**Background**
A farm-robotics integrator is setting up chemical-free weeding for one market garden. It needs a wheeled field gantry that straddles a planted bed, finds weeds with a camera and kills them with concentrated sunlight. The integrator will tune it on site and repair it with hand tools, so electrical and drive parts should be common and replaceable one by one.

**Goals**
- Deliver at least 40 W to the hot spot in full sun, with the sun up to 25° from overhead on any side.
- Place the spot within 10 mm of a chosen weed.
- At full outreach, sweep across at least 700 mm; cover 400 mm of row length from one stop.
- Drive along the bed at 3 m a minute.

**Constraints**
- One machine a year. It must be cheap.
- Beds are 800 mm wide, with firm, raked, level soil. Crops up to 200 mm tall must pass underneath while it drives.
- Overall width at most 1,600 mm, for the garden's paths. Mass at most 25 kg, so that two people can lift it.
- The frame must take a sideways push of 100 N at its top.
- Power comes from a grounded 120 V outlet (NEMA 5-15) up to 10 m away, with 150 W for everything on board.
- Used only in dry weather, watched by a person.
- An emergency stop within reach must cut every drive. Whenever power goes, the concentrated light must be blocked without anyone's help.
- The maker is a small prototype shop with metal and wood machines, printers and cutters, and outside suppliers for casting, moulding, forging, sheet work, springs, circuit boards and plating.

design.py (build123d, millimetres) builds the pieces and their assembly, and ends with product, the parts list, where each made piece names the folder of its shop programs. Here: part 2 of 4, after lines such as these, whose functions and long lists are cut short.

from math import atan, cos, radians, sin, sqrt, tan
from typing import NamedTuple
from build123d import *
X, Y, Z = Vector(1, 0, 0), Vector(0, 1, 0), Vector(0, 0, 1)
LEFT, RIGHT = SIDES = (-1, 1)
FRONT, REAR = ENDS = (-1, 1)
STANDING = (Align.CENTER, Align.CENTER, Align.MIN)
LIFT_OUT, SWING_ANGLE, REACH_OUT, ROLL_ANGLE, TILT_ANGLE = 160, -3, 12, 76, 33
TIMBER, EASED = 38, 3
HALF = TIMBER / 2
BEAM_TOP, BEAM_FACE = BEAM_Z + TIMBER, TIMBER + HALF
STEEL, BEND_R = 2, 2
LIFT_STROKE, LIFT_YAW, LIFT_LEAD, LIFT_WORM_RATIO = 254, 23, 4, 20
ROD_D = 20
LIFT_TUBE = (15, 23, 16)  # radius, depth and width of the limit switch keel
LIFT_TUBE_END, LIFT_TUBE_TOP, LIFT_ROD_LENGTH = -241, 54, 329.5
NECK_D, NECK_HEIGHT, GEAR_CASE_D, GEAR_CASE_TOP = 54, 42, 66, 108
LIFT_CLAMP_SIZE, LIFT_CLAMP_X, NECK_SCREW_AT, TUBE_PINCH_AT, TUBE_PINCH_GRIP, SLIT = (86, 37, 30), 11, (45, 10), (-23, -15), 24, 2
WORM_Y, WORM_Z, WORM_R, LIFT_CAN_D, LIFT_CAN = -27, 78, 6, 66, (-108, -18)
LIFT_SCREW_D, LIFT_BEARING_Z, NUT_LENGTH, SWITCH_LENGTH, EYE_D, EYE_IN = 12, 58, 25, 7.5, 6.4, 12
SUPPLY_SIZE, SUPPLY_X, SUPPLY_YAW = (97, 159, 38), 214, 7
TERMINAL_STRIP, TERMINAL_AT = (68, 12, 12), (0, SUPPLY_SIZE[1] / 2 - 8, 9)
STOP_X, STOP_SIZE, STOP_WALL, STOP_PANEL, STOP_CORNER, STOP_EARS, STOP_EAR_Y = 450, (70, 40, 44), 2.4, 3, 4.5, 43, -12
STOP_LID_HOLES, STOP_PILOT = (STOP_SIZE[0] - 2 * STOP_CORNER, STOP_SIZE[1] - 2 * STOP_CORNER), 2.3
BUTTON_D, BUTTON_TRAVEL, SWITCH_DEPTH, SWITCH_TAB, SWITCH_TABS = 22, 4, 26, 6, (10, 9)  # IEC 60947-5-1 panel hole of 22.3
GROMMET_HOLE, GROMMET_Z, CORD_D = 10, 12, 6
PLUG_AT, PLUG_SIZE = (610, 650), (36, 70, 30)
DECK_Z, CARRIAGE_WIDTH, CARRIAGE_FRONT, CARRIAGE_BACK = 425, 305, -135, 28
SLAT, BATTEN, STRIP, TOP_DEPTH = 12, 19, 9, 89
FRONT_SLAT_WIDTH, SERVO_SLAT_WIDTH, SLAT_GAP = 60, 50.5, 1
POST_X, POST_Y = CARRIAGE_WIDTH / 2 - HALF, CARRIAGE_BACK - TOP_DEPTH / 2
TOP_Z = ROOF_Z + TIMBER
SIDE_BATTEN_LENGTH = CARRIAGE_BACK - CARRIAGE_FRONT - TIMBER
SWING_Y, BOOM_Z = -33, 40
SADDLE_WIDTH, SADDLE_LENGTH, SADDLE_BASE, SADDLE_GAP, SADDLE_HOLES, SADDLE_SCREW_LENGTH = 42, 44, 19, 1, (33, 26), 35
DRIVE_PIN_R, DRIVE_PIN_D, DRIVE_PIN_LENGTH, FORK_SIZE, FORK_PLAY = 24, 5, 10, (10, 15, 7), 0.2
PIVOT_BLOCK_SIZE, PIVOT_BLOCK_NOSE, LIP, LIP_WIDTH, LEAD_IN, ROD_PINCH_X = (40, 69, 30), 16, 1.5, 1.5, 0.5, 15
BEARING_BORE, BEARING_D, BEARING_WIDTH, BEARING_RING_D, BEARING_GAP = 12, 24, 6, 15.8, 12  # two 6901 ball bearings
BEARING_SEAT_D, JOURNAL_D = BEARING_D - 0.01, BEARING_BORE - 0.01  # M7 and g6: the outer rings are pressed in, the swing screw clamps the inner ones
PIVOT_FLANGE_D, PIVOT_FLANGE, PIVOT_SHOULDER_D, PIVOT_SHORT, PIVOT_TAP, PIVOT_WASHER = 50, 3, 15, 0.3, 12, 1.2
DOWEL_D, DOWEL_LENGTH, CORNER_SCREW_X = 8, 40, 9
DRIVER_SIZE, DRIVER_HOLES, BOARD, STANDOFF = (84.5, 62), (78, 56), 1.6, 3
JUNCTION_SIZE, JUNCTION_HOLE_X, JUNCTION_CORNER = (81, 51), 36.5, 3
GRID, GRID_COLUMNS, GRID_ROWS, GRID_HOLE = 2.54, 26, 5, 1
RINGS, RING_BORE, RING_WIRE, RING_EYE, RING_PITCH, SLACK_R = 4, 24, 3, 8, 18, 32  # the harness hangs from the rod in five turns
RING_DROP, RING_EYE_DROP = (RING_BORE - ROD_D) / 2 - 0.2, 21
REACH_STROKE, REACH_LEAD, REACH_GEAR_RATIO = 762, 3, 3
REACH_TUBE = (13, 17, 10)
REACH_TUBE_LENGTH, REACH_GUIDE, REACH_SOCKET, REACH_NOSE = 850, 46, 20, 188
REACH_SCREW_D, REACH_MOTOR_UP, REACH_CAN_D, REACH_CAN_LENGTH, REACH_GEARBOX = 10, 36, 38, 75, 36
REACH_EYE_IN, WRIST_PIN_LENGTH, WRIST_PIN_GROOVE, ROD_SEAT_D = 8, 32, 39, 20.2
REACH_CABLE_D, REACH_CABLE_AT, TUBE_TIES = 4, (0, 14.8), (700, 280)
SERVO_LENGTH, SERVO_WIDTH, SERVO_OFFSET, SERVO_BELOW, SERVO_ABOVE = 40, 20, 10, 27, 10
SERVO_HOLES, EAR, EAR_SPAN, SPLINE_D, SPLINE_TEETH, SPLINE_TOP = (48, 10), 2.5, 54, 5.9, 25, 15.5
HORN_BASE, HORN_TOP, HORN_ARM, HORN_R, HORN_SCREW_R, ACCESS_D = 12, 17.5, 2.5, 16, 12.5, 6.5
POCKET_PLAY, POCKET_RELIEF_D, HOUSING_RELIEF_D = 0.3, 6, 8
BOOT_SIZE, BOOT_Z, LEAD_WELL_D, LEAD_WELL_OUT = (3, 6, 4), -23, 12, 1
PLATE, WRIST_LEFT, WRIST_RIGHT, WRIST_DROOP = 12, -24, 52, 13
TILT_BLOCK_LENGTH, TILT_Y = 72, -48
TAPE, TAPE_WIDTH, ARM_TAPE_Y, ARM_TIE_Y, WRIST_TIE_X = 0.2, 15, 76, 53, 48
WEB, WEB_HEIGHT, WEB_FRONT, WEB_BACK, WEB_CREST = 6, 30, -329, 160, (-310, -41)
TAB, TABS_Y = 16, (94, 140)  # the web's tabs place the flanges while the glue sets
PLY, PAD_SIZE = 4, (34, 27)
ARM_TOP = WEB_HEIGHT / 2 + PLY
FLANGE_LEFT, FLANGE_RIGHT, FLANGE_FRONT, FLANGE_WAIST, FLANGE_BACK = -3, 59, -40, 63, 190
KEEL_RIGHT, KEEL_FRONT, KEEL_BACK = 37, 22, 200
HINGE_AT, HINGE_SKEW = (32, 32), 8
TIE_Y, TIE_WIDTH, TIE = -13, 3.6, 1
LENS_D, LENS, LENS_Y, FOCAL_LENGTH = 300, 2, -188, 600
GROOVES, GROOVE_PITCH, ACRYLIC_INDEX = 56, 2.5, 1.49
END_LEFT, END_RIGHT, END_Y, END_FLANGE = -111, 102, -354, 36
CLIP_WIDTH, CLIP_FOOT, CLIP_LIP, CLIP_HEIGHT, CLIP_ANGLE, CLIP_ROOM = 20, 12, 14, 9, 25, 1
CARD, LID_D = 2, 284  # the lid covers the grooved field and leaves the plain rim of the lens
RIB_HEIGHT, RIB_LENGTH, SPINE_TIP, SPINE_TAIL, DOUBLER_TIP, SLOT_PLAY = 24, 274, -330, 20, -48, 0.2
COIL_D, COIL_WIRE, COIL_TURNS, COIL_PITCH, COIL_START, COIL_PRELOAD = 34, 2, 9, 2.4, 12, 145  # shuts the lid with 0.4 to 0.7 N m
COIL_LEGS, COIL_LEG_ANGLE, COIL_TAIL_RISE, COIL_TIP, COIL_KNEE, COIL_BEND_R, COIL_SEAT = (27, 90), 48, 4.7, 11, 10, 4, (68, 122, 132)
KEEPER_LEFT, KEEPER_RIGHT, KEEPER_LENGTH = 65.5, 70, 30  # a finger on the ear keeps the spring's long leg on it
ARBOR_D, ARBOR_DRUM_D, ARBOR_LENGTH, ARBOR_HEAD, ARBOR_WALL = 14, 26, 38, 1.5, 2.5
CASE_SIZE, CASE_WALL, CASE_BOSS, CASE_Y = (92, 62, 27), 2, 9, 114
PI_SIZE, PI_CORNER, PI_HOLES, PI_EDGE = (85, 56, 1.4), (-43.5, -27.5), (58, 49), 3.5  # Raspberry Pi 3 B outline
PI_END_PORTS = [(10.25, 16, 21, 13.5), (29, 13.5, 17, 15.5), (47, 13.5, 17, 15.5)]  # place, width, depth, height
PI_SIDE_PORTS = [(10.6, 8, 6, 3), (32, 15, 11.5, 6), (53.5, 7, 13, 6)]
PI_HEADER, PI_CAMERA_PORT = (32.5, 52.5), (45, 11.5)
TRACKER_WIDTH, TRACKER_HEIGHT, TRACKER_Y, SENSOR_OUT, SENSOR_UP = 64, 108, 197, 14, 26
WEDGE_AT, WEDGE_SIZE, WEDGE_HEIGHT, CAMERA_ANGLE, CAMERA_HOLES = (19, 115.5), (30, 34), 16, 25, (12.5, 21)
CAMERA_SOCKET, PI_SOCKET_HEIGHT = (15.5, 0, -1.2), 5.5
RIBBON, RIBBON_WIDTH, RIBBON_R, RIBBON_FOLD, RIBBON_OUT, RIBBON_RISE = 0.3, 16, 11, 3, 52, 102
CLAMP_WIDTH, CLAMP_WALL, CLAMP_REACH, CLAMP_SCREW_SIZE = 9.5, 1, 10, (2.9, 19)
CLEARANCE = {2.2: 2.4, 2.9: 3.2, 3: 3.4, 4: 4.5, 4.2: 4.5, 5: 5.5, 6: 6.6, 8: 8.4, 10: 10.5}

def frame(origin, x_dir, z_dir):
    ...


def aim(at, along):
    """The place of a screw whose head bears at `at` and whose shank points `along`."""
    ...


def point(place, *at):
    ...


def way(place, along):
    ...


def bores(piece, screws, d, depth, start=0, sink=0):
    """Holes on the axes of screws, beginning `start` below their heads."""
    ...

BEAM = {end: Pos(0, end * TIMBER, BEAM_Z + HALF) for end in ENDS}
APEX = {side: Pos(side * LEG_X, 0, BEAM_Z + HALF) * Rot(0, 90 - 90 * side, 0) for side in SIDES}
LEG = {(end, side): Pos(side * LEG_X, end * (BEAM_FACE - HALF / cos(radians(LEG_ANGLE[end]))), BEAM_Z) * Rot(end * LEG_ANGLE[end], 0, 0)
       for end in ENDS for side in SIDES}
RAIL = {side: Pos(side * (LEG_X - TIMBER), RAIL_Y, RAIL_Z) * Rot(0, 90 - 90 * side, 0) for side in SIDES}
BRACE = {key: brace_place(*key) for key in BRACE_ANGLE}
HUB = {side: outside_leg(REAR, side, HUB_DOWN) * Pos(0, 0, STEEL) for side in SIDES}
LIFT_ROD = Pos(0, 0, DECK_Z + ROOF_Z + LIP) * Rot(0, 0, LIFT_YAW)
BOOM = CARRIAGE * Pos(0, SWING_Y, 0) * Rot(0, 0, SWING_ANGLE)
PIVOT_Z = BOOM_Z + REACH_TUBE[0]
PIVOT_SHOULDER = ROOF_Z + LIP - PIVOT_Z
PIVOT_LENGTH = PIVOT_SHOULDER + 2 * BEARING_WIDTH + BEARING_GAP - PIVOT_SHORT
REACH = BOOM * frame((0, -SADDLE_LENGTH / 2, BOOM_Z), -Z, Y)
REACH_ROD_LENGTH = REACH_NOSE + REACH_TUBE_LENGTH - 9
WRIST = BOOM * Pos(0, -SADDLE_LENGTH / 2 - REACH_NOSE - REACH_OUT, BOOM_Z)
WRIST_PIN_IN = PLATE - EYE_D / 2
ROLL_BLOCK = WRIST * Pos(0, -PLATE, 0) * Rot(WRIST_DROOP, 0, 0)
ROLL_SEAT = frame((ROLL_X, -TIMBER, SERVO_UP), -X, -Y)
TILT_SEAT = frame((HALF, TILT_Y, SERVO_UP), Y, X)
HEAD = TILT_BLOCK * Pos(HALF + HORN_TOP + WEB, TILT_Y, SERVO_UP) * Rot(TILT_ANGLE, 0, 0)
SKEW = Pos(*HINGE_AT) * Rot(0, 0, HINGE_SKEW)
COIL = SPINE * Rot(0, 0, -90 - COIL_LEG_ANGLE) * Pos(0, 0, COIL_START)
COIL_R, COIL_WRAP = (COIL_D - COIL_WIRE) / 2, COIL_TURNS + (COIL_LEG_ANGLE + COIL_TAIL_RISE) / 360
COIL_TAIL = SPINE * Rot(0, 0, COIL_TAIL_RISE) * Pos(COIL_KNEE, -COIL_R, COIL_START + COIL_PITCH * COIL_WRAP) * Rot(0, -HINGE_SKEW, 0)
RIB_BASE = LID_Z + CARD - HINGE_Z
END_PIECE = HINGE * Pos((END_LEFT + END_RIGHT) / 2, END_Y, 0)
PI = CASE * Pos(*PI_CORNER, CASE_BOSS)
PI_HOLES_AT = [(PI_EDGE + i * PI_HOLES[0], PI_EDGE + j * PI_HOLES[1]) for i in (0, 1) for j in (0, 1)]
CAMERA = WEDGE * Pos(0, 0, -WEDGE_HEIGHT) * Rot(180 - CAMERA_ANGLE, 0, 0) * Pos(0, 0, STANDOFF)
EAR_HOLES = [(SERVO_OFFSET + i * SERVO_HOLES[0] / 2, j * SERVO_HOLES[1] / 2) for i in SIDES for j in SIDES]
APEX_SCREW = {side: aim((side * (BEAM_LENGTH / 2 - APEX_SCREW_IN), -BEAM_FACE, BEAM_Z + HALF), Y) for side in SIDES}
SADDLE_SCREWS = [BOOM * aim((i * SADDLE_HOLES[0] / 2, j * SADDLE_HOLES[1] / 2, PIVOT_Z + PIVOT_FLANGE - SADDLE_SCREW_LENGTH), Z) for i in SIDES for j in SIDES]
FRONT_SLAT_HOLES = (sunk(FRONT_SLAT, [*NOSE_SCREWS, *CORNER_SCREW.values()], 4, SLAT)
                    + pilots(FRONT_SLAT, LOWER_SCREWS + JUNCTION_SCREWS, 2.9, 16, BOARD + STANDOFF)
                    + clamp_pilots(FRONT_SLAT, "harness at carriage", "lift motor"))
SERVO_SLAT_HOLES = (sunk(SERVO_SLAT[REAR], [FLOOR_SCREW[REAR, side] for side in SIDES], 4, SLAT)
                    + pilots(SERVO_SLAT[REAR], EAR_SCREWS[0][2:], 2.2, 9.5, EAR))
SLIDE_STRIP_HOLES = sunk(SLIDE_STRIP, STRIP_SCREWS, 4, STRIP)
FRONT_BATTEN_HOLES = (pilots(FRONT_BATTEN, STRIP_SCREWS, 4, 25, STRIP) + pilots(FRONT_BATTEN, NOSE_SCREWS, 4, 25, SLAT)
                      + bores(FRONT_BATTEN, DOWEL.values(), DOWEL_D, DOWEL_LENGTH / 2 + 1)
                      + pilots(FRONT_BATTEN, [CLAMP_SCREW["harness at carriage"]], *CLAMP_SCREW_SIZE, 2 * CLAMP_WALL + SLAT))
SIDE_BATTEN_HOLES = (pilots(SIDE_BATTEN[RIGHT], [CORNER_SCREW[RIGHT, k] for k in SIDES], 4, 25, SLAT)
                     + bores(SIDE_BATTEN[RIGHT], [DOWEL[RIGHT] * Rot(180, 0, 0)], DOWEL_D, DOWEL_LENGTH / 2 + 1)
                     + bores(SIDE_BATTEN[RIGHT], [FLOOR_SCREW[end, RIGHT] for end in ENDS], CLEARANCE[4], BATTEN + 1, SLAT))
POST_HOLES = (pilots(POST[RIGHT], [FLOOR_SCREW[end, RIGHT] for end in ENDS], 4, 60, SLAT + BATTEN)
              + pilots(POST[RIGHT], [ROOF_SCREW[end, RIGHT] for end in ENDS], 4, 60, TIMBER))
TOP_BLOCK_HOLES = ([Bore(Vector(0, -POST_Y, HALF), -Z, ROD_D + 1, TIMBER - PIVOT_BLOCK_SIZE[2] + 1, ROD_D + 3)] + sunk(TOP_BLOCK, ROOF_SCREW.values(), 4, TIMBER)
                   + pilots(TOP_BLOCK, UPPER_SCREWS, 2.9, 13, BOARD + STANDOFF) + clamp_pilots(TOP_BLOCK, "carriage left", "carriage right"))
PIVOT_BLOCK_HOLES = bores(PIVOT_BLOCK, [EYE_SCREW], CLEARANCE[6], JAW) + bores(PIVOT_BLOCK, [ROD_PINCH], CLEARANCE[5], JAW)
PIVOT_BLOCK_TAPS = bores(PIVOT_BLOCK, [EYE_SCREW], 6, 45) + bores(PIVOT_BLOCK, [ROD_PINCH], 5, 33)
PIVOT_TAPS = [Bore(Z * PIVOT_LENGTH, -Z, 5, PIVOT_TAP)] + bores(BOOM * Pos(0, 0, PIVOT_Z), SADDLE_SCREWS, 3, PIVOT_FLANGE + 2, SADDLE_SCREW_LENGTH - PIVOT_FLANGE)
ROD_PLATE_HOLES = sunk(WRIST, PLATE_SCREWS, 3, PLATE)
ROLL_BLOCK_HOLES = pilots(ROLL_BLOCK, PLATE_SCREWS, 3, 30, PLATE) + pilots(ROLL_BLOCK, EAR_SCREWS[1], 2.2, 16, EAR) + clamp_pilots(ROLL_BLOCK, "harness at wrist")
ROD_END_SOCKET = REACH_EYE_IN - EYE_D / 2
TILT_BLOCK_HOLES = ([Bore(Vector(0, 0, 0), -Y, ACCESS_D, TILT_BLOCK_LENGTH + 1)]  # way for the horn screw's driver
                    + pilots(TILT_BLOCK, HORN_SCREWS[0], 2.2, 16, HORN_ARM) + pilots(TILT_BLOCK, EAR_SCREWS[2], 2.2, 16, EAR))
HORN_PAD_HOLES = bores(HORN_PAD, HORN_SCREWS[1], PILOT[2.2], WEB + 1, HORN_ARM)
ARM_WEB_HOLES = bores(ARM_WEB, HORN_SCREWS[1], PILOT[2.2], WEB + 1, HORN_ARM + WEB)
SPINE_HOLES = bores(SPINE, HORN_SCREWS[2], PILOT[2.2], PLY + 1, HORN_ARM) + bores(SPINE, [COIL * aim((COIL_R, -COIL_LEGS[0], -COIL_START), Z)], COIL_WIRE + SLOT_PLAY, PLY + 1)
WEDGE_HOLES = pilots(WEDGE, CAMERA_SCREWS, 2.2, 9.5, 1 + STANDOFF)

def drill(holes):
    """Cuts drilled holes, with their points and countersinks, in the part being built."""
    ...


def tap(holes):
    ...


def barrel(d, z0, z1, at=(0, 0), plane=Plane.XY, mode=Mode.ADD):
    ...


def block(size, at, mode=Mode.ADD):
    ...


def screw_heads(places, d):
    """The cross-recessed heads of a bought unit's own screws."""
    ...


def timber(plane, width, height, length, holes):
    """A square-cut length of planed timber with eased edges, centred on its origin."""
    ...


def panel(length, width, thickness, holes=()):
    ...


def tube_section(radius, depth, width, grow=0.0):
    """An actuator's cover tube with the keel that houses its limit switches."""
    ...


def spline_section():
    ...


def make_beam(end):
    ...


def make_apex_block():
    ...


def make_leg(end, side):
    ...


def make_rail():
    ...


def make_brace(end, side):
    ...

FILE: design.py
# ---- Linear actuators, with their lead screws, gears and switches

def make_lift_head():
    worm = Plane(frame((0, WORM_Y, WORM_Z), Y, X))
    with BuildPart() as part:
        barrel(LIFT_CAN_D, *LIFT_CAN, plane=worm)
        fillet(part.edges().sort_by(Axis.X)[0], 5)
        with BuildSketch(worm.offset(LIFT_CAN[0] + 10), worm.offset(LIFT_CAN[1] - 14)):  # seams of the can's end caps
            Circle(LIFT_CAN_D / 2 + 1)
            Circle(LIFT_CAN_D / 2 - 0.6, mode=Mode.SUBTRACT)
        extrude(amount=0.8, mode=Mode.SUBTRACT)
        barrel(20, LIFT_CAN[0] - 4, LIFT_CAN[0], plane=worm)
        for end in ENDS:
            barrel(6, LIFT_CAN[0] - 2, LIFT_CAN[0], (0, 24 * end), worm)
        barrel(NECK_D, 0, NECK_HEIGHT)
        barrel(GEAR_CASE_D, NECK_HEIGHT, GEAR_CASE_TOP)
        barrel(56, LIFT_CAN[1], 6, plane=worm)
        block((30, 40, 52), (15, WORM_Y + 2, WORM_Z - 28))
        screw_heads([frame((11, WORM_Y - 18, z), X, -Y) for z in (WORM_Z - 21, WORM_Z - 5)], 6)
        barrel(24, GEAR_CASE_TOP, GEAR_CASE_TOP + 22)
        barrel(EYE_D, -12, 12, (0, GEAR_CASE_TOP + EYE_IN), Plane.YZ, Mode.SUBTRACT)
        extrude(tube_section(*LIFT_TUBE), LIFT_TUBE_TOP, mode=Mode.SUBTRACT)
        barrel(18, 0, WORM_Z, mode=Mode.SUBTRACT)
        barrel(26, LIFT_BEARING_Z, LIFT_BEARING_Z + 8, mode=Mode.SUBTRACT)
        barrel(48, WORM_Z - 10, WORM_Z + 10, mode=Mode.SUBTRACT)
        barrel(46, LIFT_CAN[0] + 8, LIFT_CAN[1] - 12, plane=worm, mode=Mode.SUBTRACT)
        barrel(16, LIFT_CAN[1] - 12, 15.1, plane=worm, mode=Mode.SUBTRACT)
        barrel(8.06, LIFT_CAN[0] + 0.9, 24, plane=worm, mode=Mode.SUBTRACT)
    return part.part


def make_lift_tube():
    with BuildPart() as part:
        with BuildSketch(Plane.XY.offset(LIFT_TUBE_END)):
            add(tube_section(*LIFT_TUBE))
            add(tube_section(*LIFT_TUBE, -2), mode=Mode.SUBTRACT)
        extrude(amount=LIFT_TUBE_TOP - LIFT_TUBE_END)
    return part.part


def make_lift_wiper():
    with BuildPart() as part:
        extrude(tube_section(*LIFT_TUBE), -3)
        barrel(2 * LIFT_TUBE[0] - 4, 0, 6)
        Hole(ROD_D / 2 + 0.05)
    return part.part


def make_lift_rod():
    nut = LIFT_ROD_LENGTH - NUT_LENGTH
    with BuildPart() as part:
        barrel(ROD_D, 0, nut)
        chamfer(part.edges().sort_by(Axis.Z)[0], 1)
        extrude(Pos(0, 0, nut) * tube_section(*LIFT_TUBE, -2.1), NUT_LENGTH)
        barrel(ROD_D - 4, 40, nut, mode=Mode.SUBTRACT)
        barrel(LIFT_SCREW_D + 0.2, nut, LIFT_ROD_LENGTH, mode=Mode.SUBTRACT)
        barrel(EYE_D, -ROD_D, ROD_D, (0, EYE_IN), Plane.XZ.rotated((0, 0, -LIFT_YAW)), Mode.SUBTRACT)
    return part.part


def make_lift_screw():
    with BuildPart() as part:
        barrel(LIFT_SCREW_D, LIFT_TUBE_END + 4, LIFT_BEARING_Z - 0.05)
        barrel(9.95, 0, WORM_Z)
        barrel(14, LIFT_BEARING_Z + 8.05, WORM_Z)
        barrel(2 * (-WORM_Y - WORM_R) - 0.4, WORM_Z - 7, WORM_Z + 7)
    return part.part


def make_lift_armature():
    with BuildPart() as part:
        barrel(8, LIFT_CAN[0] + 1, 23)
        barrel(18, LIFT_CAN[0] + 10, LIFT_CAN[0] + 22)
        barrel(44, LIFT_CAN[0] + 24, LIFT_CAN[1] - 16)
        barrel(2 * WORM_R, -15, 15)
    return part.part


def make_limit_switch(size):
    return panel(size, size, SWITCH_LENGTH)


def make_reach_tube():  # drawn in one with the rod's guide bush in its nose
    with BuildPart() as part:
        extrude(tube_section(*REACH_TUBE), REACH_TUBE_LENGTH)
        extrude(Pos(0, 0, REACH_GUIDE) * tube_section(*REACH_TUBE, -1.5), REACH_TUBE_LENGTH, mode=Mode.SUBTRACT)
        Hole(ROD_D / 2 + 0.05)
    return part.part


def make_reach_gearbox():
    motor = (-REACH_MOTOR_UP, 0)
    with BuildPart() as part:
        with BuildSketch():
            with Locations((-13, 0)):
                RectangleRounded(88, 60, 24)
        extrude(amount=REACH_GEARBOX)
        extrude(tube_section(*REACH_TUBE, 3), -REACH_SOCKET)
        extrude(tube_section(*REACH_TUBE), -REACH_SOCKET, mode=Mode.SUBTRACT)
        barrel(REACH_CAN_D, -REACH_CAN_LENGTH, 0, motor)
        barrel(ROD_D, REACH_GEARBOX, REACH_GEARBOX + 20)
        barrel(EYE_D, -ROD_D, ROD_D, (0, REACH_GEARBOX + 11), Plane.XZ, Mode.SUBTRACT)
        barrel(14, 0, 20, mode=Mode.SUBTRACT)
        barrel(22, 4, 11, mode=Mode.SUBTRACT)
        barrel(56, 16, 30, mode=Mode.SUBTRACT)
        barrel(22, 16, 30, motor, mode=Mode.SUBTRACT)
        barrel(26, 6 - REACH_CAN_LENGTH, -16, motor, mode=Mode.SUBTRACT)
        barrel(5.06, 1.9 - REACH_CAN_LENGTH, 33.1, motor, mode=Mode.SUBTRACT)
    return part.part


def make_reach_rod():
    nut = REACH_ROD_LENGTH - NUT_LENGTH
    with BuildPart() as part:
        barrel(ROD_D, -WRIST_PIN_IN - REACH_EYE_IN, nut)
        chamfer(part.edges().sort_by(Axis.Z)[0], 1)
        extrude(Pos(0, 0, nut) * tube_section(*REACH_TUBE, -1.6), NUT_LENGTH)
        barrel(ROD_D - 4, 15, nut, mode=Mode.SUBTRACT)
        barrel(REACH_SCREW_D + 0.2, nut, REACH_ROD_LENGTH, mode=Mode.SUBTRACT)
        barrel(EYE_D, -ROD_D, ROD_D, (0, -WRIST_PIN_IN), Plane.XZ, Mode.SUBTRACT)
    return part.part


def make_reach_screw():
    with BuildPart() as part:
        barrel(REACH_SCREW_D, REACH_GUIDE - REACH_TUBE_LENGTH, 3.95)
        barrel(7.95, 0, 20)
        barrel(12, 11.05, 20)
        barrel(2 * REACH_MOTOR_UP * REACH_GEAR_RATIO / (REACH_GEAR_RATIO + 1) - 0.4, 19, 27)
    return part.part


def make_reach_armature():
    with BuildPart() as part:
        barrel(5, 2 - REACH_CAN_LENGTH, 33)
        barrel(10, 8 - REACH_CAN_LENGTH, 16 - REACH_CAN_LENGTH)
        barrel(25, 18 - REACH_CAN_LENGTH, -18)
        barrel(2 * REACH_MOTOR_UP / (REACH_GEAR_RATIO + 1), 18, 28)
    return part.part


# ---- Carriage

def make_front_slat():
    return panel(CARRIAGE_WIDTH, FRONT_SLAT_WIDTH, SLAT, FRONT_SLAT_HOLES)


def make_servo_slat():
    with BuildPart() as part:
        with BuildSketch():
            with Locations((0, (SLAT_GAP + SERVO_SLAT_WIDTH) / 2)):
                Rectangle(CARRIAGE_WIDTH, SERVO_SLAT_WIDTH)
            Rectangle(SERVO_WIDTH + 2 * POCKET_PLAY, SERVO_LENGTH + 2 * POCKET_PLAY, mode=Mode.SUBTRACT)
        extrude(amount=SLAT)
        drill(SERVO_SLAT_HOLES)
    return part.part


def make_front_batten():
    return timber(Plane.YZ, TIMBER, BATTEN, CARRIAGE_WIDTH, FRONT_BATTEN_HOLES)


def make_side_batten():
    return timber(Plane.XZ, TIMBER, BATTEN, SIDE_BATTEN_LENGTH, SIDE_BATTEN_HOLES)


def make_slide_strip():
    return panel(CARRIAGE_WIDTH, TIMBER, STRIP, SLIDE_STRIP_HOLES)


def make_dowel():
    with BuildPart() as part:
        Cylinder(DOWEL_D / 2 - 0.05, DOWEL_LENGTH)  # the flutes are left off
        chamfer(part.edges().filter_by(GeomType.CIRCLE), 1)
    return part.part


def make_post():
    return timber(Plane.XZ, TIMBER, TIMBER, TOP_DEPTH, POST_HOLES)


def housing_corners():
    """Seen from above, the pivot block's housing from its mouth at the back round its two inner corners."""
    x, front = PIVOT_BLOCK_SIZE[0] / 2 + POCKET_PLAY, SWING_Y - PIVOT_BLOCK_NOSE - POST_Y
    return [(-x, TOP_DEPTH / 2), (-x, front), (x, front), (x, TOP_DEPTH / 2)]


def make_top_block():
    with BuildPart() as part:
        with BuildSketch(Plane.YZ):
            RectangleRounded(TOP_DEPTH, TIMBER, EASED)
        extrude(amount=CARRIAGE_WIDTH / 2, both=True)
        with BuildSketch(Plane.XY.offset(-HALF)):  # the timber lies on the pivot block in this housing
            Polygon(*housing_corners(), align=None)
            with Locations(housing_corners()[1:3]):
                Circle(HOUSING_RELIEF_D / 2)
        extrude(amount=PIVOT_BLOCK_SIZE[2], mode=Mode.SUBTRACT)
        drill(TOP_BLOCK_HOLES)
    return part.part


def make_pivot_block():
    """Clamps the lift rod and houses both swing bearings, so that no wood lies between the rod and the boom."""
    width, length, height = PIVOT_BLOCK_SIZE
    with BuildPart() as part:
        block(PIVOT_BLOCK_SIZE, (0, length / 2 - PIVOT_BLOCK_NOSE, 0))
        for d, seat, y in ((BEARING_D, BEARING_SEAT_D, 0), (ROD_D, ROD_D, -SWING_Y)):
            with Locations((0, y, height)):
                CounterBoreHole(d / 2 - LIP_WIDTH, seat / 2, height - LIP)
        chamfer(part.edges().filter_by(GeomType.CIRCLE).group_by(Axis.Z)[-1], LEAD_IN)
        block((width / 2, SLIT, height), (width / 4, -SWING_Y, 0), Mode.SUBTRACT)
        drill(PIVOT_BLOCK_HOLES)
        tap(PIVOT_BLOCK_TAPS)
    return part.part


def make_saddle():
    """Draws the reach tube up against the pivot's flange. Its fork takes only torque from the servo: the pin is free along the slot and up and down."""
    with BuildPart() as part:
        with BuildSketch(Plane.XY.offset(SADDLE_BASE)):
            RectangleRounded(SADDLE_WIDTH, SADDLE_LENGTH, 4)
        extrude(amount=PIVOT_Z - SADDLE_GAP - SADDLE_BASE)
        block(FORK_SIZE, (-DRIVE_PIN_R, 0, SADDLE_BASE))
        with BuildSketch(Plane.XY.offset(SADDLE_BASE)), Locations((-DRIVE_PIN_R - 4, 0)):
            SlotOverall(16, DRIVE_PIN_D + FORK_PLAY)
        extrude(amount=DRIVE_PIN_LENGTH, mode=Mode.SUBTRACT)
        chamfer(part.edges().group_by(Axis.Z)[0], LEAD_IN)
        extrude(BOOM.inverse() * REACH * tube_section(*REACH_TUBE), SADDLE_LENGTH, mode=Mode.SUBTRACT)
        block((2 * REACH_TUBE[0] + 0.4, SADDLE_LENGTH, REACH_TUBE[0]), (0, 0, BOOM_Z), Mode.SUBTRACT)
        Hole(4.5, TOP_Z)
        drill(bores(BOOM, SADDLE_SCREWS, CLEARANCE[3], SADDLE_SCREW_LENGTH))
        for place in SADDLE_SCREWS:
            barrel(6, 0, 3, plane=Plane(BOOM.inverse() * place), mode=Mode.SUBTRACT)
    return part.part


def make_swing_pivot():
    with BuildPart() as part:
        barrel(PIVOT_FLANGE_D, 0, PIVOT_FLANGE)
        barrel(PIVOT_SHOULDER_D, 0, PIVOT_SHOULDER)
        barrel(JOURNAL_D, 0, PIVOT_LENGTH)
        chamfer(part.edges().sort_by(Axis.Z)[-1], LEAD_IN)
        tap(PIVOT_TAPS)
    return part.part


def make_swing_arm():
    with BuildPart() as part:
        with BuildSketch(Plane.XY.offset(HORN_TOP - HORN_ARM)):
            SlotCenterPoint((DRIVE_PIN_R / 2, 0), (DRIVE_PIN_R, 0), 8)
            with Locations((DRIVE_PIN_R, 0)):
                Circle(1.5, mode=Mode.SUBTRACT)
        extrude(amount=HORN_ARM)
        barrel(10, HORN_BASE, HORN_TOP)
        extrude(Pos(0, 0, HORN_BASE) * spline_section(), SPLINE_TOP - HORN_BASE, mode=Mode.SUBTRACT)
        Hole(CLEARANCE[3] / 2, 2 * HORN_TOP)
    return part.part


def make_drive_pin():
    with BuildPart() as part:
        barrel(DRIVE_PIN_D, 0, DRIVE_PIN_LENGTH)
        chamfer(part.edges().sort_by(Axis.Z)[-1], 0.3)
        barrel(3, -4, 0)
        barrel(3, DRIVE_PIN_LENGTH / 2, DRIVE_PIN_LENGTH, mode=Mode.SUBTRACT)
    return part.part


def make_harness_ring():
    with BuildPart() as part:
        with Locations(frame((0, 0, -RING_DROP), X, Y)):
            Torus((RING_BORE + RING_WIRE) / 2, RING_WIRE / 2)
        with Locations(frame((0, 0, -RING_EYE_DROP), Y, X)):
            Torus(RING_EYE / 2 + 1, 1)
    return part.part


# ---- Servos and wrist

def make_servo():
    with BuildPart() as part:
        with BuildSketch(Plane.XY.offset(-SERVO_BELOW)):
            with Locations((SERVO_OFFSET, 0)):
                RectangleRounded(SERVO_LENGTH, SERVO_WIDTH, 1.5)
        extrude(amount=SERVO_BELOW + SERVO_ABOVE)
        with BuildSketch(Plane.XY.offset(-21), Plane.XY.offset(-3)):  # seams of the three-part case
            with Locations((SERVO_OFFSET, 0)):
                Rectangle(SERVO_LENGTH, SERVO_WIDTH)
                RectangleRounded(SERVO_LENGTH - 0.6, SERVO_WIDTH - 0.6, 1.2, mode=Mode.SUBTRACT)
        extrude(amount=0.4, mode=Mode.SUBTRACT)
        with BuildSketch():
            with Locations((SERVO_OFFSET, 0)):
                RectangleRounded(EAR_SPAN, SERVO_WIDTH - 2, 2)
            with Locations(EAR_HOLES):  # the bores of the eyelets that come in the ears
                Circle(CLEARANCE[2.2] / 2, mode=Mode.SUBTRACT)
        extrude(amount=EAR)
        barrel(13, SERVO_ABOVE, HORN_BASE - 0.5)
        with BuildSketch(Plane.XY.offset(-SERVO_BELOW)):  # wells of the four case screws
            with Locations((SERVO_OFFSET, 0)), GridLocations(SERVO_LENGTH - 5.5, SERVO_WIDTH - 5.5, 2, 2):
                Circle(1.8)
        extrude(amount=1, mode=Mode.SUBTRACT)
        screw_heads([frame((SERVO_OFFSET + i * (SERVO_LENGTH - 5.5) / 2, j * (SERVO_WIDTH - 5.5) / 2, 1 - SERVO_BELOW), X, -Z) for i in SIDES for j in SIDES], 3)
        with Locations((-SERVO_OFFSET - BOOT_SIZE[0] / 2, 0, BOOT_Z)):  # the lead's boot
            Box(*BOOT_SIZE)
        barrel(6.06, -6, HORN_BASE, mode=Mode.SUBTRACT)
        barrel(17, 2.95, 7.05, mode=Mode.SUBTRACT)
    return part.part


def make_servo_output():
    with BuildPart() as part:
        barrel(6, -5.9, HORN_BASE)
        barrel(16, 3, 7)
        extrude(Pos(0, 0, HORN_BASE) * spline_section(), SPLINE_TOP - HORN_BASE)
        barrel(3, SPLINE_TOP - 6, SPLINE_TOP, mode=Mode.SUBTRACT)
    return part.part


def make_servo_horn():
    with BuildPart() as part:
        with BuildSketch(Plane.XY.offset(HORN_TOP - HORN_ARM)):
            for angle in (0, 90):
                SlotOverall(2 * HORN_R, 6, rotation=angle)
            with PolarLocations(HORN_SCREW_R, 4):
                Circle(CLEARANCE[2.2] / 2, mode=Mode.SUBTRACT)
        extrude(amount=HORN_ARM)
        barrel(10, HORN_BASE, HORN_TOP)
        extrude(Pos(0, 0, HORN_BASE) * spline_section(), SPLINE_TOP - HORN_BASE, mode=Mode.SUBTRACT)
        Hole(CLEARANCE[3] / 2, 2 * HORN_TOP)
    return part.part


def make_rod_plate():
    with BuildPart() as part:
        block((WRIST_RIGHT - WRIST_LEFT, PLATE, TIMBER), ((WRIST_LEFT + WRIST_RIGHT) / 2, -PLATE / 2, -HALF))
        barrel(ROD_SEAT_D, 0, PLATE, plane=Plane.XZ, mode=Mode.SUBTRACT)
        with BuildSketch(Plane.XZ.offset(PLATE)):  # the pin through the rod's eye lies in this groove, under the roll block
            SlotOverall(WRIST_PIN_GROOVE, EYE_D)
        extrude(amount=-EYE_D, mode=Mode.SUBTRACT)
        drill(ROD_PLATE_HOLES)
    return part.part


def pocket_corners(seat):
    """Seen from above, a servo's pocket from its mouth round its two inner corners and back."""
    reach, depth = SERVO_LENGTH / 2 + POCKET_PLAY, SERVO_BELOW + POCKET_PLAY
    corners = [point(seat, SERVO_OFFSET + side * reach, 0, z) for side, z in ((LEFT, 0), (LEFT, -depth), (RIGHT, -depth), (RIGHT, 0))]
    return [(c.X, c.Y) for c in corners]


def lead_well(seat):
    centre = point(seat, -SERVO_OFFSET - POCKET_PLAY - LEAD_WELL_OUT, 0, BOOT_Z)
    return centre.X, centre.Y


def servo_pocket(seat):
    """The servo drops in from above: a well takes its boot and lead, and a relief its far corner."""
    corners = pocket_corners(seat)
    with BuildSketch(Plane.XY.offset(HALF - SERVO_WIDTH)) as pocket:
        with Locations((Vector(corners[0]) + Vector(corners[2])) / 2):
            Rectangle(abs(corners[2][0] - corners[0][0]), abs(corners[2][1] - corners[0][1]))
        with Locations(corners[2]):
            Circle(POCKET_RELIEF_D / 2)
        with Locations(lead_well(seat)):
            Circle(LEAD_WELL_D / 2)
    return pocket.sketch


def roll_block_section():
    """The back is bevelled, which sets the wrist nose down on the rod."""
    bevel = HALF * tan(radians(WRIST_DROOP))
    return [(-TIMBER, -HALF), (-bevel, -HALF), (bevel, HALF), (-TIMBER, HALF)]


def make_roll_block():
    with BuildPart() as part:
        with BuildSketch(Plane.YZ.offset(WRIST_LEFT)):
            Polygon(*roll_block_section(), align=None)
        extrude(amount=WRIST_RIGHT - WRIST_LEFT)
        extrude(servo_pocket(ROLL_SEAT), SERVO_WIDTH, mode=Mode.SUBTRACT)
        barrel(ROD_SEAT_D, -1, ROD_END_SOCKET, plane=Plane.XZ.rotated((-WRIST_DROOP, 0, 0)), mode=Mode.SUBTRACT)
        drill(ROLL_BLOCK_HOLES)
    return part.part


def make_tilt_block():
    with BuildPart() as part:
        with BuildSketch(Plane.XZ):
            RectangleRounded(TIMBER, TIMBER, EASED / 2)
        extrude(amount=TILT_BLOCK_LENGTH)
        extrude(servo_pocket(TILT_SEAT), SERVO_WIDTH, mode=Mode.SUBTRACT)
        drill(TILT_BLOCK_HOLES)
    return part.part


def band(corners, thickness, width):
    """One turn of tape or tie round the corners, which lie in x and z."""
    with BuildPart() as part:
        with BuildSketch(Plane.XZ):
            Polygon(*corners, align=None)
            offset(amount=thickness)
            Polygon(*corners, align=None, mode=Mode.SUBTRACT)
        extrude(amount=width / 2, both=True)
    return part.part


def make_wrist_tape():
    return band([(WRIST_LEFT, -HALF), (WRIST_RIGHT, -HALF), (WRIST_RIGHT, HALF), (WRIST_LEFT, HALF)], TAPE, TAPE_WIDTH)


def make_arm_tape():
    top = ARM_TOP + CASE_SIZE[2]
    return band([(FLANGE_LEFT, -ARM_TOP), (KEEL_RIGHT, -ARM_TOP), (FLANGE_RIGHT, WEB_HEIGHT / 2), (FLANGE_RIGHT, top), (FLANGE_LEFT, top)], TAPE, TAPE_WIDTH)


def make_camera_tape():
    side, wood = WEDGE_SIZE[0] / 2, -STANDOFF
    with BuildPart() as part:
        add(band([(-side, wood - 6), (side, wood - 6), (side, wood), (CAMERA_SOCKET[0], wood + 0.5), (CAMERA_SOCKET[0], 1), (8.5, 3), (-8.5, 3), (-side, wood)],
                 TAPE, TAPE_WIDTH / 2))
        split(bisect_by=Plane.XY.offset(wood - 5))
    return part.part


def make_wrist_tie():
    back = [point(ROLL_BLOCK.inverse() * WRIST, 0, 0, z) for z in (-HALF, HALF)]
    top = HALF + TAPE
    with BuildPart() as part:
        add(band([(-TIMBER, -top), *[(corner.Y, corner.Z) for corner in back], (roll_block_section()[2][0], top), (-TIMBER, top)], TIE, TIE_WIDTH))
        block((6, 6, 4.5), (0, 0, top))
    return part.part


def make_arm_tie():
    with BuildPart() as part:
        add(band([(FLANGE_LEFT, -ARM_TOP), (KEEL_RIGHT, -ARM_TOP), (KEEL_RIGHT, -WEB_HEIGHT / 2), (flange_waist(ARM_TIE_Y - TIE_WIDTH / 2)[0], ARM_TOP),
                  (FLANGE_LEFT, ARM_TOP)], TIE, TIE_WIDTH))
        block((6, 6, 4.5), (WEB, 0, -ARM_TOP - 4.5))
    return part.part


def make_cable_tie():
    left, right, top = -HORN_TOP - SERVO_BELOW, SERVO_ABOVE - HORN_TOP, ARM_TOP + SERVO_WIDTH
    with BuildPart() as part:
        add(band([(left, ARM_TOP), (left + 6, WEB_HEIGHT / 2), (right, WEB_HEIGHT / 2), (right, top), (left, top)], TIE, TIE_WIDTH))
        block((6, 6, 4.5), (-HORN_TOP, 0, top))
    return part.part


def make_tube_tie():
    with BuildPart() as part:
        with BuildSketch():
            for grow, mode in ((TIE, Mode.ADD), (0, Mode.SUBTRACT)):
                add(tube_section(*REACH_TUBE, grow), mode=mode)
                with Locations(REACH_CABLE_AT):
                    Circle(REACH_CABLE_D / 2 + grow, mode=mode)
        extrude(amount=TIE_WIDTH / 2, both=True)
    return part.part


# ---- Lens head

def make_arm_web():
    tie = point(SKEW, -HINGE_AT[0] + WEB / 2, TIE_Y, 0).Y
    with BuildPart() as part:
        with BuildSketch():
            with Locations(((WEB_FRONT + WEB_BACK) / 2, 0)):
                Rectangle(WEB_BACK - WEB_FRONT, WEB_HEIGHT)
            with Locations((sum(WEB_CREST) / 2, WEB_HEIGHT / 2)):  # the lens lies on this crest
                Rectangle(WEB_CREST[1] - WEB_CREST[0], 2 * PLY)
            with Locations((WEB_CREST[0] + TAB / 2, -WEB_HEIGHT / 2), *[(y, side * WEB_HEIGHT / 2) for y in TABS_Y for side in SIDES]):
                Rectangle(TAB, 2 * PLY)
            with Locations((tie, WEB_HEIGHT / 2)):
                Rectangle(2 * TIE_WIDTH, 4 * TIE, mode=Mode.SUBTRACT)
            Circle(ACCESS_D / 2, mode=Mode.SUBTRACT)
        extrude(amount=WEB)
        drill(ARM_WEB_HOLES)
    return part.part


def make_horn_pad():
    with BuildPart() as part:
        with BuildSketch():
            RectangleRounded(*PAD_SIZE, 2)
            Circle(ACCESS_D / 2, mode=Mode.SUBTRACT)
        extrude(amount=WEB)
        drill(HORN_PAD_HOLES)
    return part.part

def flange_waist(y):
    """A point on the edge of the top flange that clears the lid's horn."""
    edge = point(SKEW, SERVO_ABOVE - HORN_TOP, 0, 0)
    return edge.X - (y - edge.Y) * tan(radians(HINGE_SKEW)), y


def flange(*corners):
    with BuildPart() as part:
        with BuildSketch():
            Polygon(*corners, align=None)
            with Locations([(WEB / 2, y) for y in TABS_Y]):
                Rectangle(WEB + SLOT_PLAY, TAB + SLOT_PLAY, mode=Mode.SUBTRACT)
        extrude(amount=PLY)
    return part.part


def make_top_flange():
    right, front, back = COIL_SEAT
    keeper = [(KEEPER_LEFT, front), (KEEPER_LEFT, front - KEEPER_LENGTH), (KEEPER_RIGHT, front - KEEPER_LENGTH), (KEEPER_RIGHT, front)]
    seat = [(FLANGE_RIGHT, FLANGE_WAIST), (FLANGE_RIGHT, front), *keeper, (right, back), (FLANGE_RIGHT, back)]
    return flange((FLANGE_LEFT, FLANGE_FRONT), flange_waist(FLANGE_FRONT), flange_waist(FLANGE_WAIST), *seat, (FLANGE_RIGHT, FLANGE_BACK), (FLANGE_LEFT, FLANGE_BACK))


def make_bottom_flange():
    return flange((FLANGE_LEFT, KEEL_FRONT), (KEEL_RIGHT, KEEL_FRONT), (KEEL_RIGHT, KEEL_BACK), (FLANGE_LEFT, KEEL_BACK))


def make_end_flange():
    with BuildPart() as part:
        with BuildSketch():
            Rectangle(END_RIGHT - END_LEFT, END_FLANGE)
        extrude(amount=PLY)
        notch = (END_PIECE * Pos(0, END_FLANGE / 2)).inverse() * HEAD * Pos(WEB / 2, WEB_CREST[0] + TAB, -1)  # sets the skew on the web
        block((WEB + SLOT_PLAY, 2 * TAB + SLOT_PLAY, 2 * PLY), notch, Mode.SUBTRACT)
    return part.part


def make_end_plate():
    return panel(END_RIGHT - END_LEFT, 2 * ARM_TOP, PLY)


def make_lens_clip():
    with BuildPart() as part:
        with BuildSketch(Plane.YZ):
            Polygon((-CLIP_FOOT, 0), (0, 0), (0, LENS), (CLIP_LIP, LENS), (CLIP_LIP, CLIP_HEIGHT), (-CLIP_FOOT, CLIP_HEIGHT), align=None)
        extrude(amount=CLIP_WIDTH / 2, both=True)
    return part.part


def make_lens():
    with BuildPart() as part:
        facets = []
        for k in range(1, GROOVES + 1):  # grooves toward the sun, each facet a prism that aims at the focus
            bend = atan(k * GROOVE_PITCH / FOCAL_LENGTH)
            facets += [(k * GROOVE_PITCH, LENS - max(0.1, GROOVE_PITCH * sin(bend) / (ACRYLIC_INDEX - cos(bend)))), (k * GROOVE_PITCH, LENS)]
        with BuildSketch(Plane.XZ):
            Polygon((0, 0), (LENS_D / 2, 0), (LENS_D / 2, LENS), *facets[::-1], (0, LENS), align=None)
        revolve(axis=Axis.Z)
    return part.part


def make_lid():
    with BuildPart() as part:
        with BuildSketch():
            Circle(LID_D / 2)
        extrude(amount=CARD)
    return part.part


def spine_outline(tip):
    """Seen along the hinge: a rib on the lid that steps down to a tail round the horn."""
    top = RIB_BASE + RIB_HEIGHT
    with BuildSketch() as outline:
        Polygon((tip, RIB_BASE), (-34, RIB_BASE), (-HORN_R, -14), (SPINE_TAIL, -14), (SPINE_TAIL, HORN_R), (-34, top), (tip, top), align=None)
        Circle(ARBOR_D / 2, mode=Mode.SUBTRACT)
    return outline.sketch


def make_lid_spine():
    with BuildPart() as part:
        extrude(spine_outline(SPINE_TIP), PLY)
        block((PLY + SLOT_PLAY, RIB_HEIGHT, PLY), (LENS_Y, RIB_BASE + RIB_HEIGHT, 0), Mode.SUBTRACT)
        drill(SPINE_HOLES)
    return part.part


def make_spine_doubler():
    with BuildPart() as part:
        extrude(spine_outline(DOUBLER_TIP), PLY)
        drill(SPINE_HOLES)
    return part.part


def make_spring_arbor():
    with BuildPart() as part:
        barrel(ARBOR_D - 2 * SLOT_PLAY, 0, ARBOR_LENGTH)
        chamfer(part.edges().sort_by(Axis.Z)[0], LEAD_IN)
        barrel(ARBOR_DRUM_D, 2 * PLY, ARBOR_LENGTH)
        barrel(COIL_D, ARBOR_LENGTH - ARBOR_HEAD, ARBOR_LENGTH)
        Hole(ARBOR_D / 2 - ARBOR_WALL)
        barrel(ARBOR_DRUM_D - 2 * ARBOR_WALL, 2 * PLY + ARBOR_WALL, ARBOR_LENGTH, mode=Mode.SUBTRACT)
    return part.part


def make_lid_spring():
    """Its tip is hooked into the spine and its long leg bears on an ear of the top flange; opening the lid winds it tighter."""
    with BuildPart() as part:
        with BuildLine():
            hook = FilletPolyline((COIL_R, -COIL_LEGS[0], -COIL_TIP), (COIL_R, -COIL_LEGS[0], 0), (COIL_R, 0, 0), radius=COIL_BEND_R)
            coil = Helix(COIL_PITCH, COIL_PITCH * COIL_WRAP, COIL_R)
            FilletPolyline(coil @ 1, *[point(COIL.inverse() * COIL_TAIL, run, 0, 0) for run in (0, COIL_LEGS[1])], radius=COIL_BEND_R)
        with BuildSketch(Plane(hook @ 0, z_dir=hook % 0)):
            Circle(COIL_WIRE / 2)
        sweep()
    return part.part


def halved(length, height, thickness):
    """A strip with a halving slot from its lower edge."""
    with BuildPart() as part:
        with BuildSketch():
            Rectangle(length, height)
            with Locations((0, -height / 2)):
                Rectangle(thickness + SLOT_PLAY, height, mode=Mode.SUBTRACT)
        extrude(amount=thickness)
    return part.part


def make_cross_rib():
    return halved(RIB_LENGTH, RIB_HEIGHT, PLY)


def make_tracker_base():
    return panel(TRACKER_WIDTH, TRACKER_WIDTH, CARD)


def make_tracker_vane():
    return halved(TRACKER_WIDTH, TRACKER_HEIGHT, CARD)


def wedge_section():
    """The sloping face turns the camera toward the focus."""
    half = WEDGE_SIZE[1] / 2
    drop = half * tan(radians(CAMERA_ANGLE))
    return [(-half, 0), (-half, drop - WEDGE_HEIGHT), (half, -drop - WEDGE_HEIGHT), (half, 0)]


def make_camera_wedge():
    with BuildPart() as part:
        with BuildSketch(Plane.YZ):
            Polygon(*wedge_section(), align=None)
        extrude(amount=WEDGE_SIZE[0] / 2, both=True)
        drill(WEDGE_HOLES)
    return part.part


def make_computer_case():
    length, width, height = CASE_SIZE
    sill = CASE_BOSS + PI_SIZE[2] - 1
    with BuildPart() as part:
        with BuildSketch():
            RectangleRounded(length, width, 3)
        extrude(amount=height)
        offset(amount=-CASE_WALL, openings=part.faces().sort_by(Axis.Z)[-1])
        for x, y in PI_HOLES_AT:
            at = (PI_CORNER[0] + x, PI_CORNER[1] + y)
            barrel(6, CASE_WALL, CASE_BOSS, at)
            barrel(1.7, CASE_WALL, CASE_BOSS, at, mode=Mode.SUBTRACT)
        block((3 * CASE_WALL, PI_SIZE[1] - 3, height), (length / 2, PI_CORNER[1] + PI_SIZE[1] / 2, sill), Mode.SUBTRACT)
        for x, wide, _, high in PI_SIDE_PORTS:
            block((wide + 3, 2.5 * CASE_WALL, high + 2.5), (PI_CORNER[0] + x, -width / 2, sill), Mode.SUBTRACT)
        block((2.5 * CASE_WALL, 14, 4), (-length / 2, 0, CASE_BOSS - 4), Mode.SUBTRACT)  # memory card
    return part.part


# ---- Electrics

def make_computer():
    length, width, thick = PI_SIZE
    with BuildPart() as part:
        with BuildSketch():
            RectangleRounded(length, width, 3, align=(Align.MIN, Align.MIN))
            with Locations(PI_HOLES_AT):
                Circle(1.35, mode=Mode.SUBTRACT)
        extrude(amount=thick)
        for y, wide, deep, high in PI_END_PORTS:
            block((deep, wide, high), (length + 2 - deep / 2, y, thick))
            for z, mouth in ((1, 5.5), (9, 5.5)) if high > wide else ((2, 9),):  # two USB mouths, or the network socket's one
                block((20, wide - 2, mouth), (length + 2, y, thick + z), Mode.SUBTRACT)
        for x, wide, deep, high in PI_SIDE_PORTS:
            block((wide, deep, high), (x, deep / 2 - 1, thick))
            block((wide - 1.5, deep, high - 1.5), (x, -1, thick + 0.75), Mode.SUBTRACT)
        block((50.8, 5, 16), (*PI_HEADER, thick))  # the 40-pin header with its jumper plugs on
        block((4, 20, PI_SOCKET_HEIGHT), (*PI_CAMERA_PORT, thick))
        block((4, 22, 5.5), (4, width / 2, thick))
        block((14, 14, 1.2), (27, 31, thick))
        block((9, 9, 1), (58, 34, thick))
    return part.part


def make_camera():
    with BuildPart() as part:
        with BuildSketch():
            with Locations((3.5, 0)):
                RectangleRounded(24, 25, 2)
            with GridLocations(*CAMERA_HOLES, 2, 2):
                Circle(CLEARANCE[2.2] / 2, mode=Mode.SUBTRACT)
        extrude(amount=1)
        block((8.5, 8.5, 3), (4, 0, 1))
        barrel(7, 4, 6.5, (4, 0))
        block((5.5, 20, 2.5), (CAMERA_SOCKET[0] - 2.75, 0, -2.5))  # the cable's socket, on the back
    return part.part


def make_camera_ribbon():
    """From the computer's socket it arches toward the tail, turns outward at a 45 degree fold, and slants down round the arm to the camera."""
    port = CAMERA.inverse() * PI * Pos(*PI_CAMERA_PORT, PI_SIZE[2] + PI_SOCKET_HEIGHT)
    start, up, top = port.position, way(port, Z), -RIBBON_RISE - RIBBON_FOLD
    crease = Plane((start.X, 0, top + RIBBON_FOLD / 2), X - Y, X + Y)
    runs = [([start, start + up * ((top - start.Z) / up.Z), (start.X, -RIBBON_WIDTH, top)], Plane(start, X, up)),
            ([CAMERA_SOCKET, (RIBBON_OUT, 0, CAMERA_SOCKET[2]), (RIBBON_OUT, 0, -RIBBON_RISE), (start.X - RIBBON_WIDTH, 0, -RIBBON_RISE)], Plane(CAMERA_SOCKET, Y, X))]
    with BuildPart() as part:
        for corners, end in runs:
            with BuildLine() as path:
                FilletPolyline(corners, radius=RIBBON_R)
            with BuildSketch(end):
                Rectangle(RIBBON_WIDTH, RIBBON)
            sweep(path=path.line)
        with BuildSketch(crease):
            Rectangle(4 * RIBBON_WIDTH, 2 * RIBBON_FOLD)
        extrude(amount=-2 * RIBBON_WIDTH, mode=Mode.SUBTRACT)
        revolve(part.faces().filter_by(crease).sort_by(Axis.Z)[0], Axis(crease.origin, crease.x_dir), 180)
    return part.part


def make_light_sensor():
    with BuildPart() as part:
        block((14, 32, BOARD), (0, 0, 0))
        block((6.5, 6.5, 5), (-3, -3, BOARD))
        block((4, 5, 1.5), (4, -3, BOARD))
        block((10, 2.5, 2.5), (0, -14, BOARD))
        barrel(5, -19, -14, (0, 3), Plane.XZ)  # the cell, toward the sky
    return part.part


def make_motor_driver():
    with BuildPart() as part:
        with BuildSketch():
            RectangleRounded(*DRIVER_SIZE, 2)
            with GridLocations(*DRIVER_HOLES, 2, 2):
                Circle(CLEARANCE[2.9] / 2, mode=Mode.SUBTRACT)
        extrude(amount=BOARD)
        block((8, 30, 10), (DRIVER_SIZE[0] / 2 - 4, 0, BOARD))  # six-way terminal
        for k in range(6):
            barrel(3, BOARD + 8, BOARD + 10, (DRIVER_SIZE[0] / 2 - 4, 5 * k - 12.5), mode=Mode.SUBTRACT)
        block((6, 14, 8), (-37, -12, BOARD))  # keyed signal socket
        for d, x in ((10, 9), (10, 24), (6, -14), (6, -27)):  # capacitors
            barrel(d, BOARD, BOARD + d, (x, 0))
        for end in ENDS:
            with Locations((18, 18 * end, BOARD)), GridLocations(13, 10, 2, 2):  # bridge transistors
                Box(7, 6.5, 2.3, align=STANDING)
            with Locations((-14, 18 * end, BOARD)), GridLocations(14, 0, 2, 1):  # gate drivers
                Box(5, 9, 1.6, align=STANDING)
        with Locations((-37, 12, BOARD)), GridLocations(0, 6, 1, 4):  # test buttons
            Box(5, 4, 3, align=STANDING)
    return part.part


def grid_holes():
    return [((column - (GRID_COLUMNS - 1) / 2) * GRID, end * (row + 1) * GRID) for column in range(GRID_COLUMNS) for end in ENDS for row in range(GRID_ROWS)]


def make_junction_board():
    with BuildPart() as part:
        with BuildSketch():
            RectangleRounded(*JUNCTION_SIZE, JUNCTION_CORNER)
            with GridLocations(2 * JUNCTION_HOLE_X, 0, 2, 1):
                Circle(CLEARANCE[2.9] / 2, mode=Mode.SUBTRACT)
            with Locations(grid_holes()):
                Circle(GRID_HOLE / 2, mode=Mode.SUBTRACT)
        extrude(amount=BOARD)
    return part.part


def make_power_supply():
    width, length, height = SUPPLY_SIZE
    with BuildPart() as part:
        block(SUPPLY_SIZE, (0, 0, 0))
        fillet(part.edges().filter_by(Axis.Y), 1.5)
        block((width - 2, length - 18, height - 10), (0, -7, 9), Mode.SUBTRACT)
        block((width - 4, 15, height), (0, length / 2 - 7.5, 9), Mode.SUBTRACT)
        block(TERMINAL_STRIP, TERMINAL_AT)
        block((34, 30, 24), (5, -10, 9))  # transformer
        for at in ((-28, 30), (28, 35), (-28, -45)):  # capacitors
            barrel(18, 9, 34, at)
        block((width - 6, 2, height - 14), (0, -length / 2, 11), Mode.SUBTRACT)
        screw_heads([frame((x, 1 - length / 2, 22), X, -Y) for x in (-12, 40)], 6)
        barrel(3, length / 2 - 1, length / 2, (-34, 22), Plane.XZ)  # rivet
        for side in SIDES:  # seam of the cover
            block((0.8, length, 0.8), (side * width / 2, 0, 8), Mode.SUBTRACT)
        with BuildSketch(Plane.XY.offset(height)):  # vents
            with Locations((0, -7)), GridLocations(7, 7, 12, 18):
                Rectangle(4.5, 4.5)
        extrude(amount=-1, mode=Mode.SUBTRACT)
        for end in ENDS:
            barrel(4, 0, 8, (0, end * TIMBER), mode=Mode.SUBTRACT)
    return part.part


def make_terminal_cover():
    length, width, height = TERMINAL_STRIP
    with BuildPart() as part:
        block((length + 2, width, height - 3), (0, 0, 4))
        block(TERMINAL_STRIP, (0, 0, 0), Mode.SUBTRACT)
    return part.part


def make_stop_box():
    length, width, height = STOP_SIZE
    with BuildPart() as part:
        with BuildSketch():
            RectangleRounded(length, width, STOP_CORNER)
        extrude(amount=height)
        with BuildSketch(), Locations((0, STOP_EAR_Y)):
            SlotCenterToCenter(2 * STOP_EARS, 14)
            with GridLocations(2 * STOP_EARS, 0, 2, 1):
                Circle(CLEARANCE[4.2] / 2, mode=Mode.SUBTRACT)
        extrude(amount=STOP_PANEL)
        with BuildSketch(Plane.XY.offset(STOP_WALL)):
            Rectangle(length - 2 * STOP_WALL, width - 2 * STOP_WALL)
            with GridLocations(length, width, 2, 2):
                RectangleRounded(17, 17, 4, mode=Mode.SUBTRACT)
        extrude(amount=height, mode=Mode.SUBTRACT)
        with Locations((0, 0, height)), GridLocations(*STOP_LID_HOLES, 2, 2):
            Hole(STOP_PILOT / 2, 9)
        barrel(GROMMET_HOLE, -length / 2, length / 2, (0, GROMMET_Z), Plane.YZ, Mode.SUBTRACT)
    return part.part


def make_stop_box_lid():
    with BuildPart() as part:
        with BuildSketch():
            RectangleRounded(*STOP_SIZE[:2], STOP_CORNER)
            with GridLocations(*STOP_LID_HOLES, 2, 2):
                Circle(CLEARANCE[3] / 2, mode=Mode.SUBTRACT)
            Circle(BUTTON_D / 2 + 0.15, mode=Mode.SUBTRACT)
        extrude(amount=-STOP_PANEL)
    return part.part


def make_mains_plug():
    _, length, height = PLUG_SIZE
    with BuildPart() as part:
        block(PLUG_SIZE, (0, 0, 0))
        fillet(part.edges().filter_by(Axis.Y), 5)
        for side in SIDES:  # NEMA 5-15 blades and earth pin
            block((1.5, 16, 6.4), (side * 6.35, length / 2 + 8, height / 2 + 2))
        barrel(4.8, -length / 2 - 20, -length / 2, (0, height / 2 - 6.7), Plane.XZ)
    return part.part


def make_stop_switch():
    with BuildPart() as part:
        barrel(BUTTON_D, -SWITCH_DEPTH, 0)
        barrel(BUTTON_D + 4, 0, 8)
        barrel(10.1, -4, 8, mode=Mode.SUBTRACT)
        with Locations((0, 0, -SWITCH_DEPTH - SWITCH_TAB)), GridLocations(*SWITCH_TABS, 2, 2):
            Box(4.8, 0.8, SWITCH_TAB, align=STANDING)
    return part.part


def make_stop_button():
    with BuildPart() as part:
        barrel(32, 8 + BUTTON_TRAVEL, 20.5)
        fillet(part.edges().sort_by(Axis.Z)[-1], 4)
        barrel(10, BUTTON_TRAVEL - 4, 8 + BUTTON_TRAVEL)
    return part.part


def make_grommet():
    with BuildPart() as part:
        Cylinder(GROMMET_HOLE / 2, STOP_WALL)
        for z in (STOP_WALL / 2, -STOP_WALL / 2 - 1.5):
            barrel(GROMMET_HOLE + 3, z, z + 1.5)
        Hole(CORD_D / 2)
    return part.part


def make_cable_clamp(bore):
    with BuildPart() as part:
        with BuildSketch(Plane.XZ):
            with Locations((CLAMP_REACH, 0)):
                Rectangle(CLAMP_REACH + 4.5, 2 * CLAMP_WALL, align=(Align.MAX, Align.MIN))
            with Locations((CLAMP_REACH, bore / 2 + CLAMP_WALL)):
                Circle(bore / 2 + CLAMP_WALL)
                Circle(bore / 2, mode=Mode.SUBTRACT)
        extrude(amount=CLAMP_WIDTH / 2, both=True)
        Hole(CLEARANCE[2.9] / 2)
    return part.part


def make_servo_splitter():
    with BuildPart() as part:
        block((25, 16, 5), (0, 0, 0))
        with Locations((0, 0, 4)), GridLocations(8, 8, 3, 2):
            Box(7, 4, 1, align=STANDING, mode=Mode.SUBTRACT)
    return part.part


def make_converter(size):
    """A step-down module in its shrink sleeve."""
    with BuildPart() as part:
        block(size, (0, 0, 0))
        fillet(part.edges().filter_by(Axis.X), 2)
    return part.part


def make_wire_nut():  # the lead is drawn straight through its splice
    with BuildPart() as part:
        Cone(9, 5.5, 28)
        with PolarLocations(8, 2):
            Box(6, 2, 14)
        Hole(CORD_D / 2)
    return part.part


# ---- Standard fasteners

def screw(d, length, head_d, head_height=0.0, tip=0.0, socket=0.0):
    """Countersunk unless it has a head height; cross recess unless it has a hexagon socket."""
    r, head = d / 2, head_d / 2
    crown = [(r, 0), (head, 0), (head, 0.55 * head_height), ((0.92 if socket else 0.65) * head, head_height)] if head_height else [(r, r - head), (head, 0)]
    nose = [(0.1 * r, -length), (r, tip - length)] if tip else [(0.8 * r, -length), (r, 0.2 * r - length)]
    with BuildPart() as part:
        with BuildSketch(Plane.XZ):
            Polygon((0, -length), *nose, *crown, (0, head_height), align=None)
        revolve(axis=Axis.Z)
        with BuildSketch(Plane.XY.offset(head_height)):
            if socket:
                RegularPolygon(socket / 2, 6, major_radius=False)
            else:
                Rectangle(d, d / 4)
                Rectangle(d / 4, d)
        extrude(amount=-0.4 * d, mode=Mode.SUBTRACT)
    return part.part


def make_wood_screw(d, length):
    return screw(d, length, 2 * d, tip=1.2 * d)


def make_tapping_screw(d, length):
    return screw(d, length, 1.9 * d, 0.83 * d, 0.8 * d)


def make_pan_screw(length):
    return screw(3, length, 5.6, 2.4)


def make_cap_screw(d, length):
    head, key = {3: (5.5, 2.5), 4: (7, 3), 5: (8.5, 4), 6: (10, 5)}[d]
    return screw(d, length, head, d, socket=key)


def make_button_screw():
    return screw(5, 10, 9.5, 2.75, socket=3)


def make_set_screw():
    with BuildPart() as part:
        barrel(4, -5, 0)
        chamfer(part.edges().sort_by(Axis.Z)[0], 0.45)
        with BuildSketch():
            RegularPolygon(1, 6, major_radius=False)
        extrude(amount=-2, mode=Mode.SUBTRACT)
    return part.part


def make_lock_nut(d):
    flats, hexagon, height = {4: (7, 3.2, 5), 8: (13, 6.8, 9.2), 10: (16, 8.4, 11.4)}[d]
    with BuildPart() as part:
        with BuildSketch():
            RegularPolygon(flats / 2, 6, major_radius=False)
        extrude(amount=hexagon)
        barrel(flats - 1, 0, height)
        Hole(d / 2)
    return part.part


def each(piece, places):
    return [place * piece for place in places]


if __name__ == "__main__":
    lift_nut = LIFT_ROD * Pos(LIFT_TUBE[1] - 4.5, 0, LIFT_ROD_LENGTH + LIFT_OUT)
    reach_tail = REACH * Pos(0, 0, REACH_TUBE_LENGTH)
    inside_hub = [HUB[side] * aim((0, 0, -TIMBER - 2 * STEEL), Z) for side in SIDES]
    wire_nut = frame((347, 62, BEAM_TOP + 22), Y, X)

    assembly = Compound(children=[
        BEAM[FRONT] * make_beam(FRONT),  # Front beam-1
        BEAM[REAR] * make_beam(REAR),  # Rear beam-1
        *each(make_apex_block(), APEX.values()),  # Apex block
        LEG[FRONT, LEFT] * make_leg(FRONT, LEFT),  # Front left leg-1
        LEG[FRONT, RIGHT] * make_leg(FRONT, RIGHT),  # Front right leg-1
        LEG[REAR, LEFT] * make_leg(REAR, LEFT),  # Rear left leg-1
        LEG[REAR, RIGHT] * make_leg(REAR, RIGHT),  # Rear right leg-1
        *each(make_rail(), RAIL.values()),  # Rail
        BRACE[FRONT, LEFT] * make_brace(FRONT, LEFT),  # Front left brace-1
        BRACE[FRONT, RIGHT] * make_brace(FRONT, RIGHT),  # Front right brace-1
        BRACE[REAR, LEFT] * make_brace(REAR, LEFT),  # Rear left brace-1
        BRACE[REAR, RIGHT] * make_brace(REAR, RIGHT),  # Rear right brace-1
        *each(make_wood_screw(5, 100), APEX_SCREW.values()),  # Apex screw
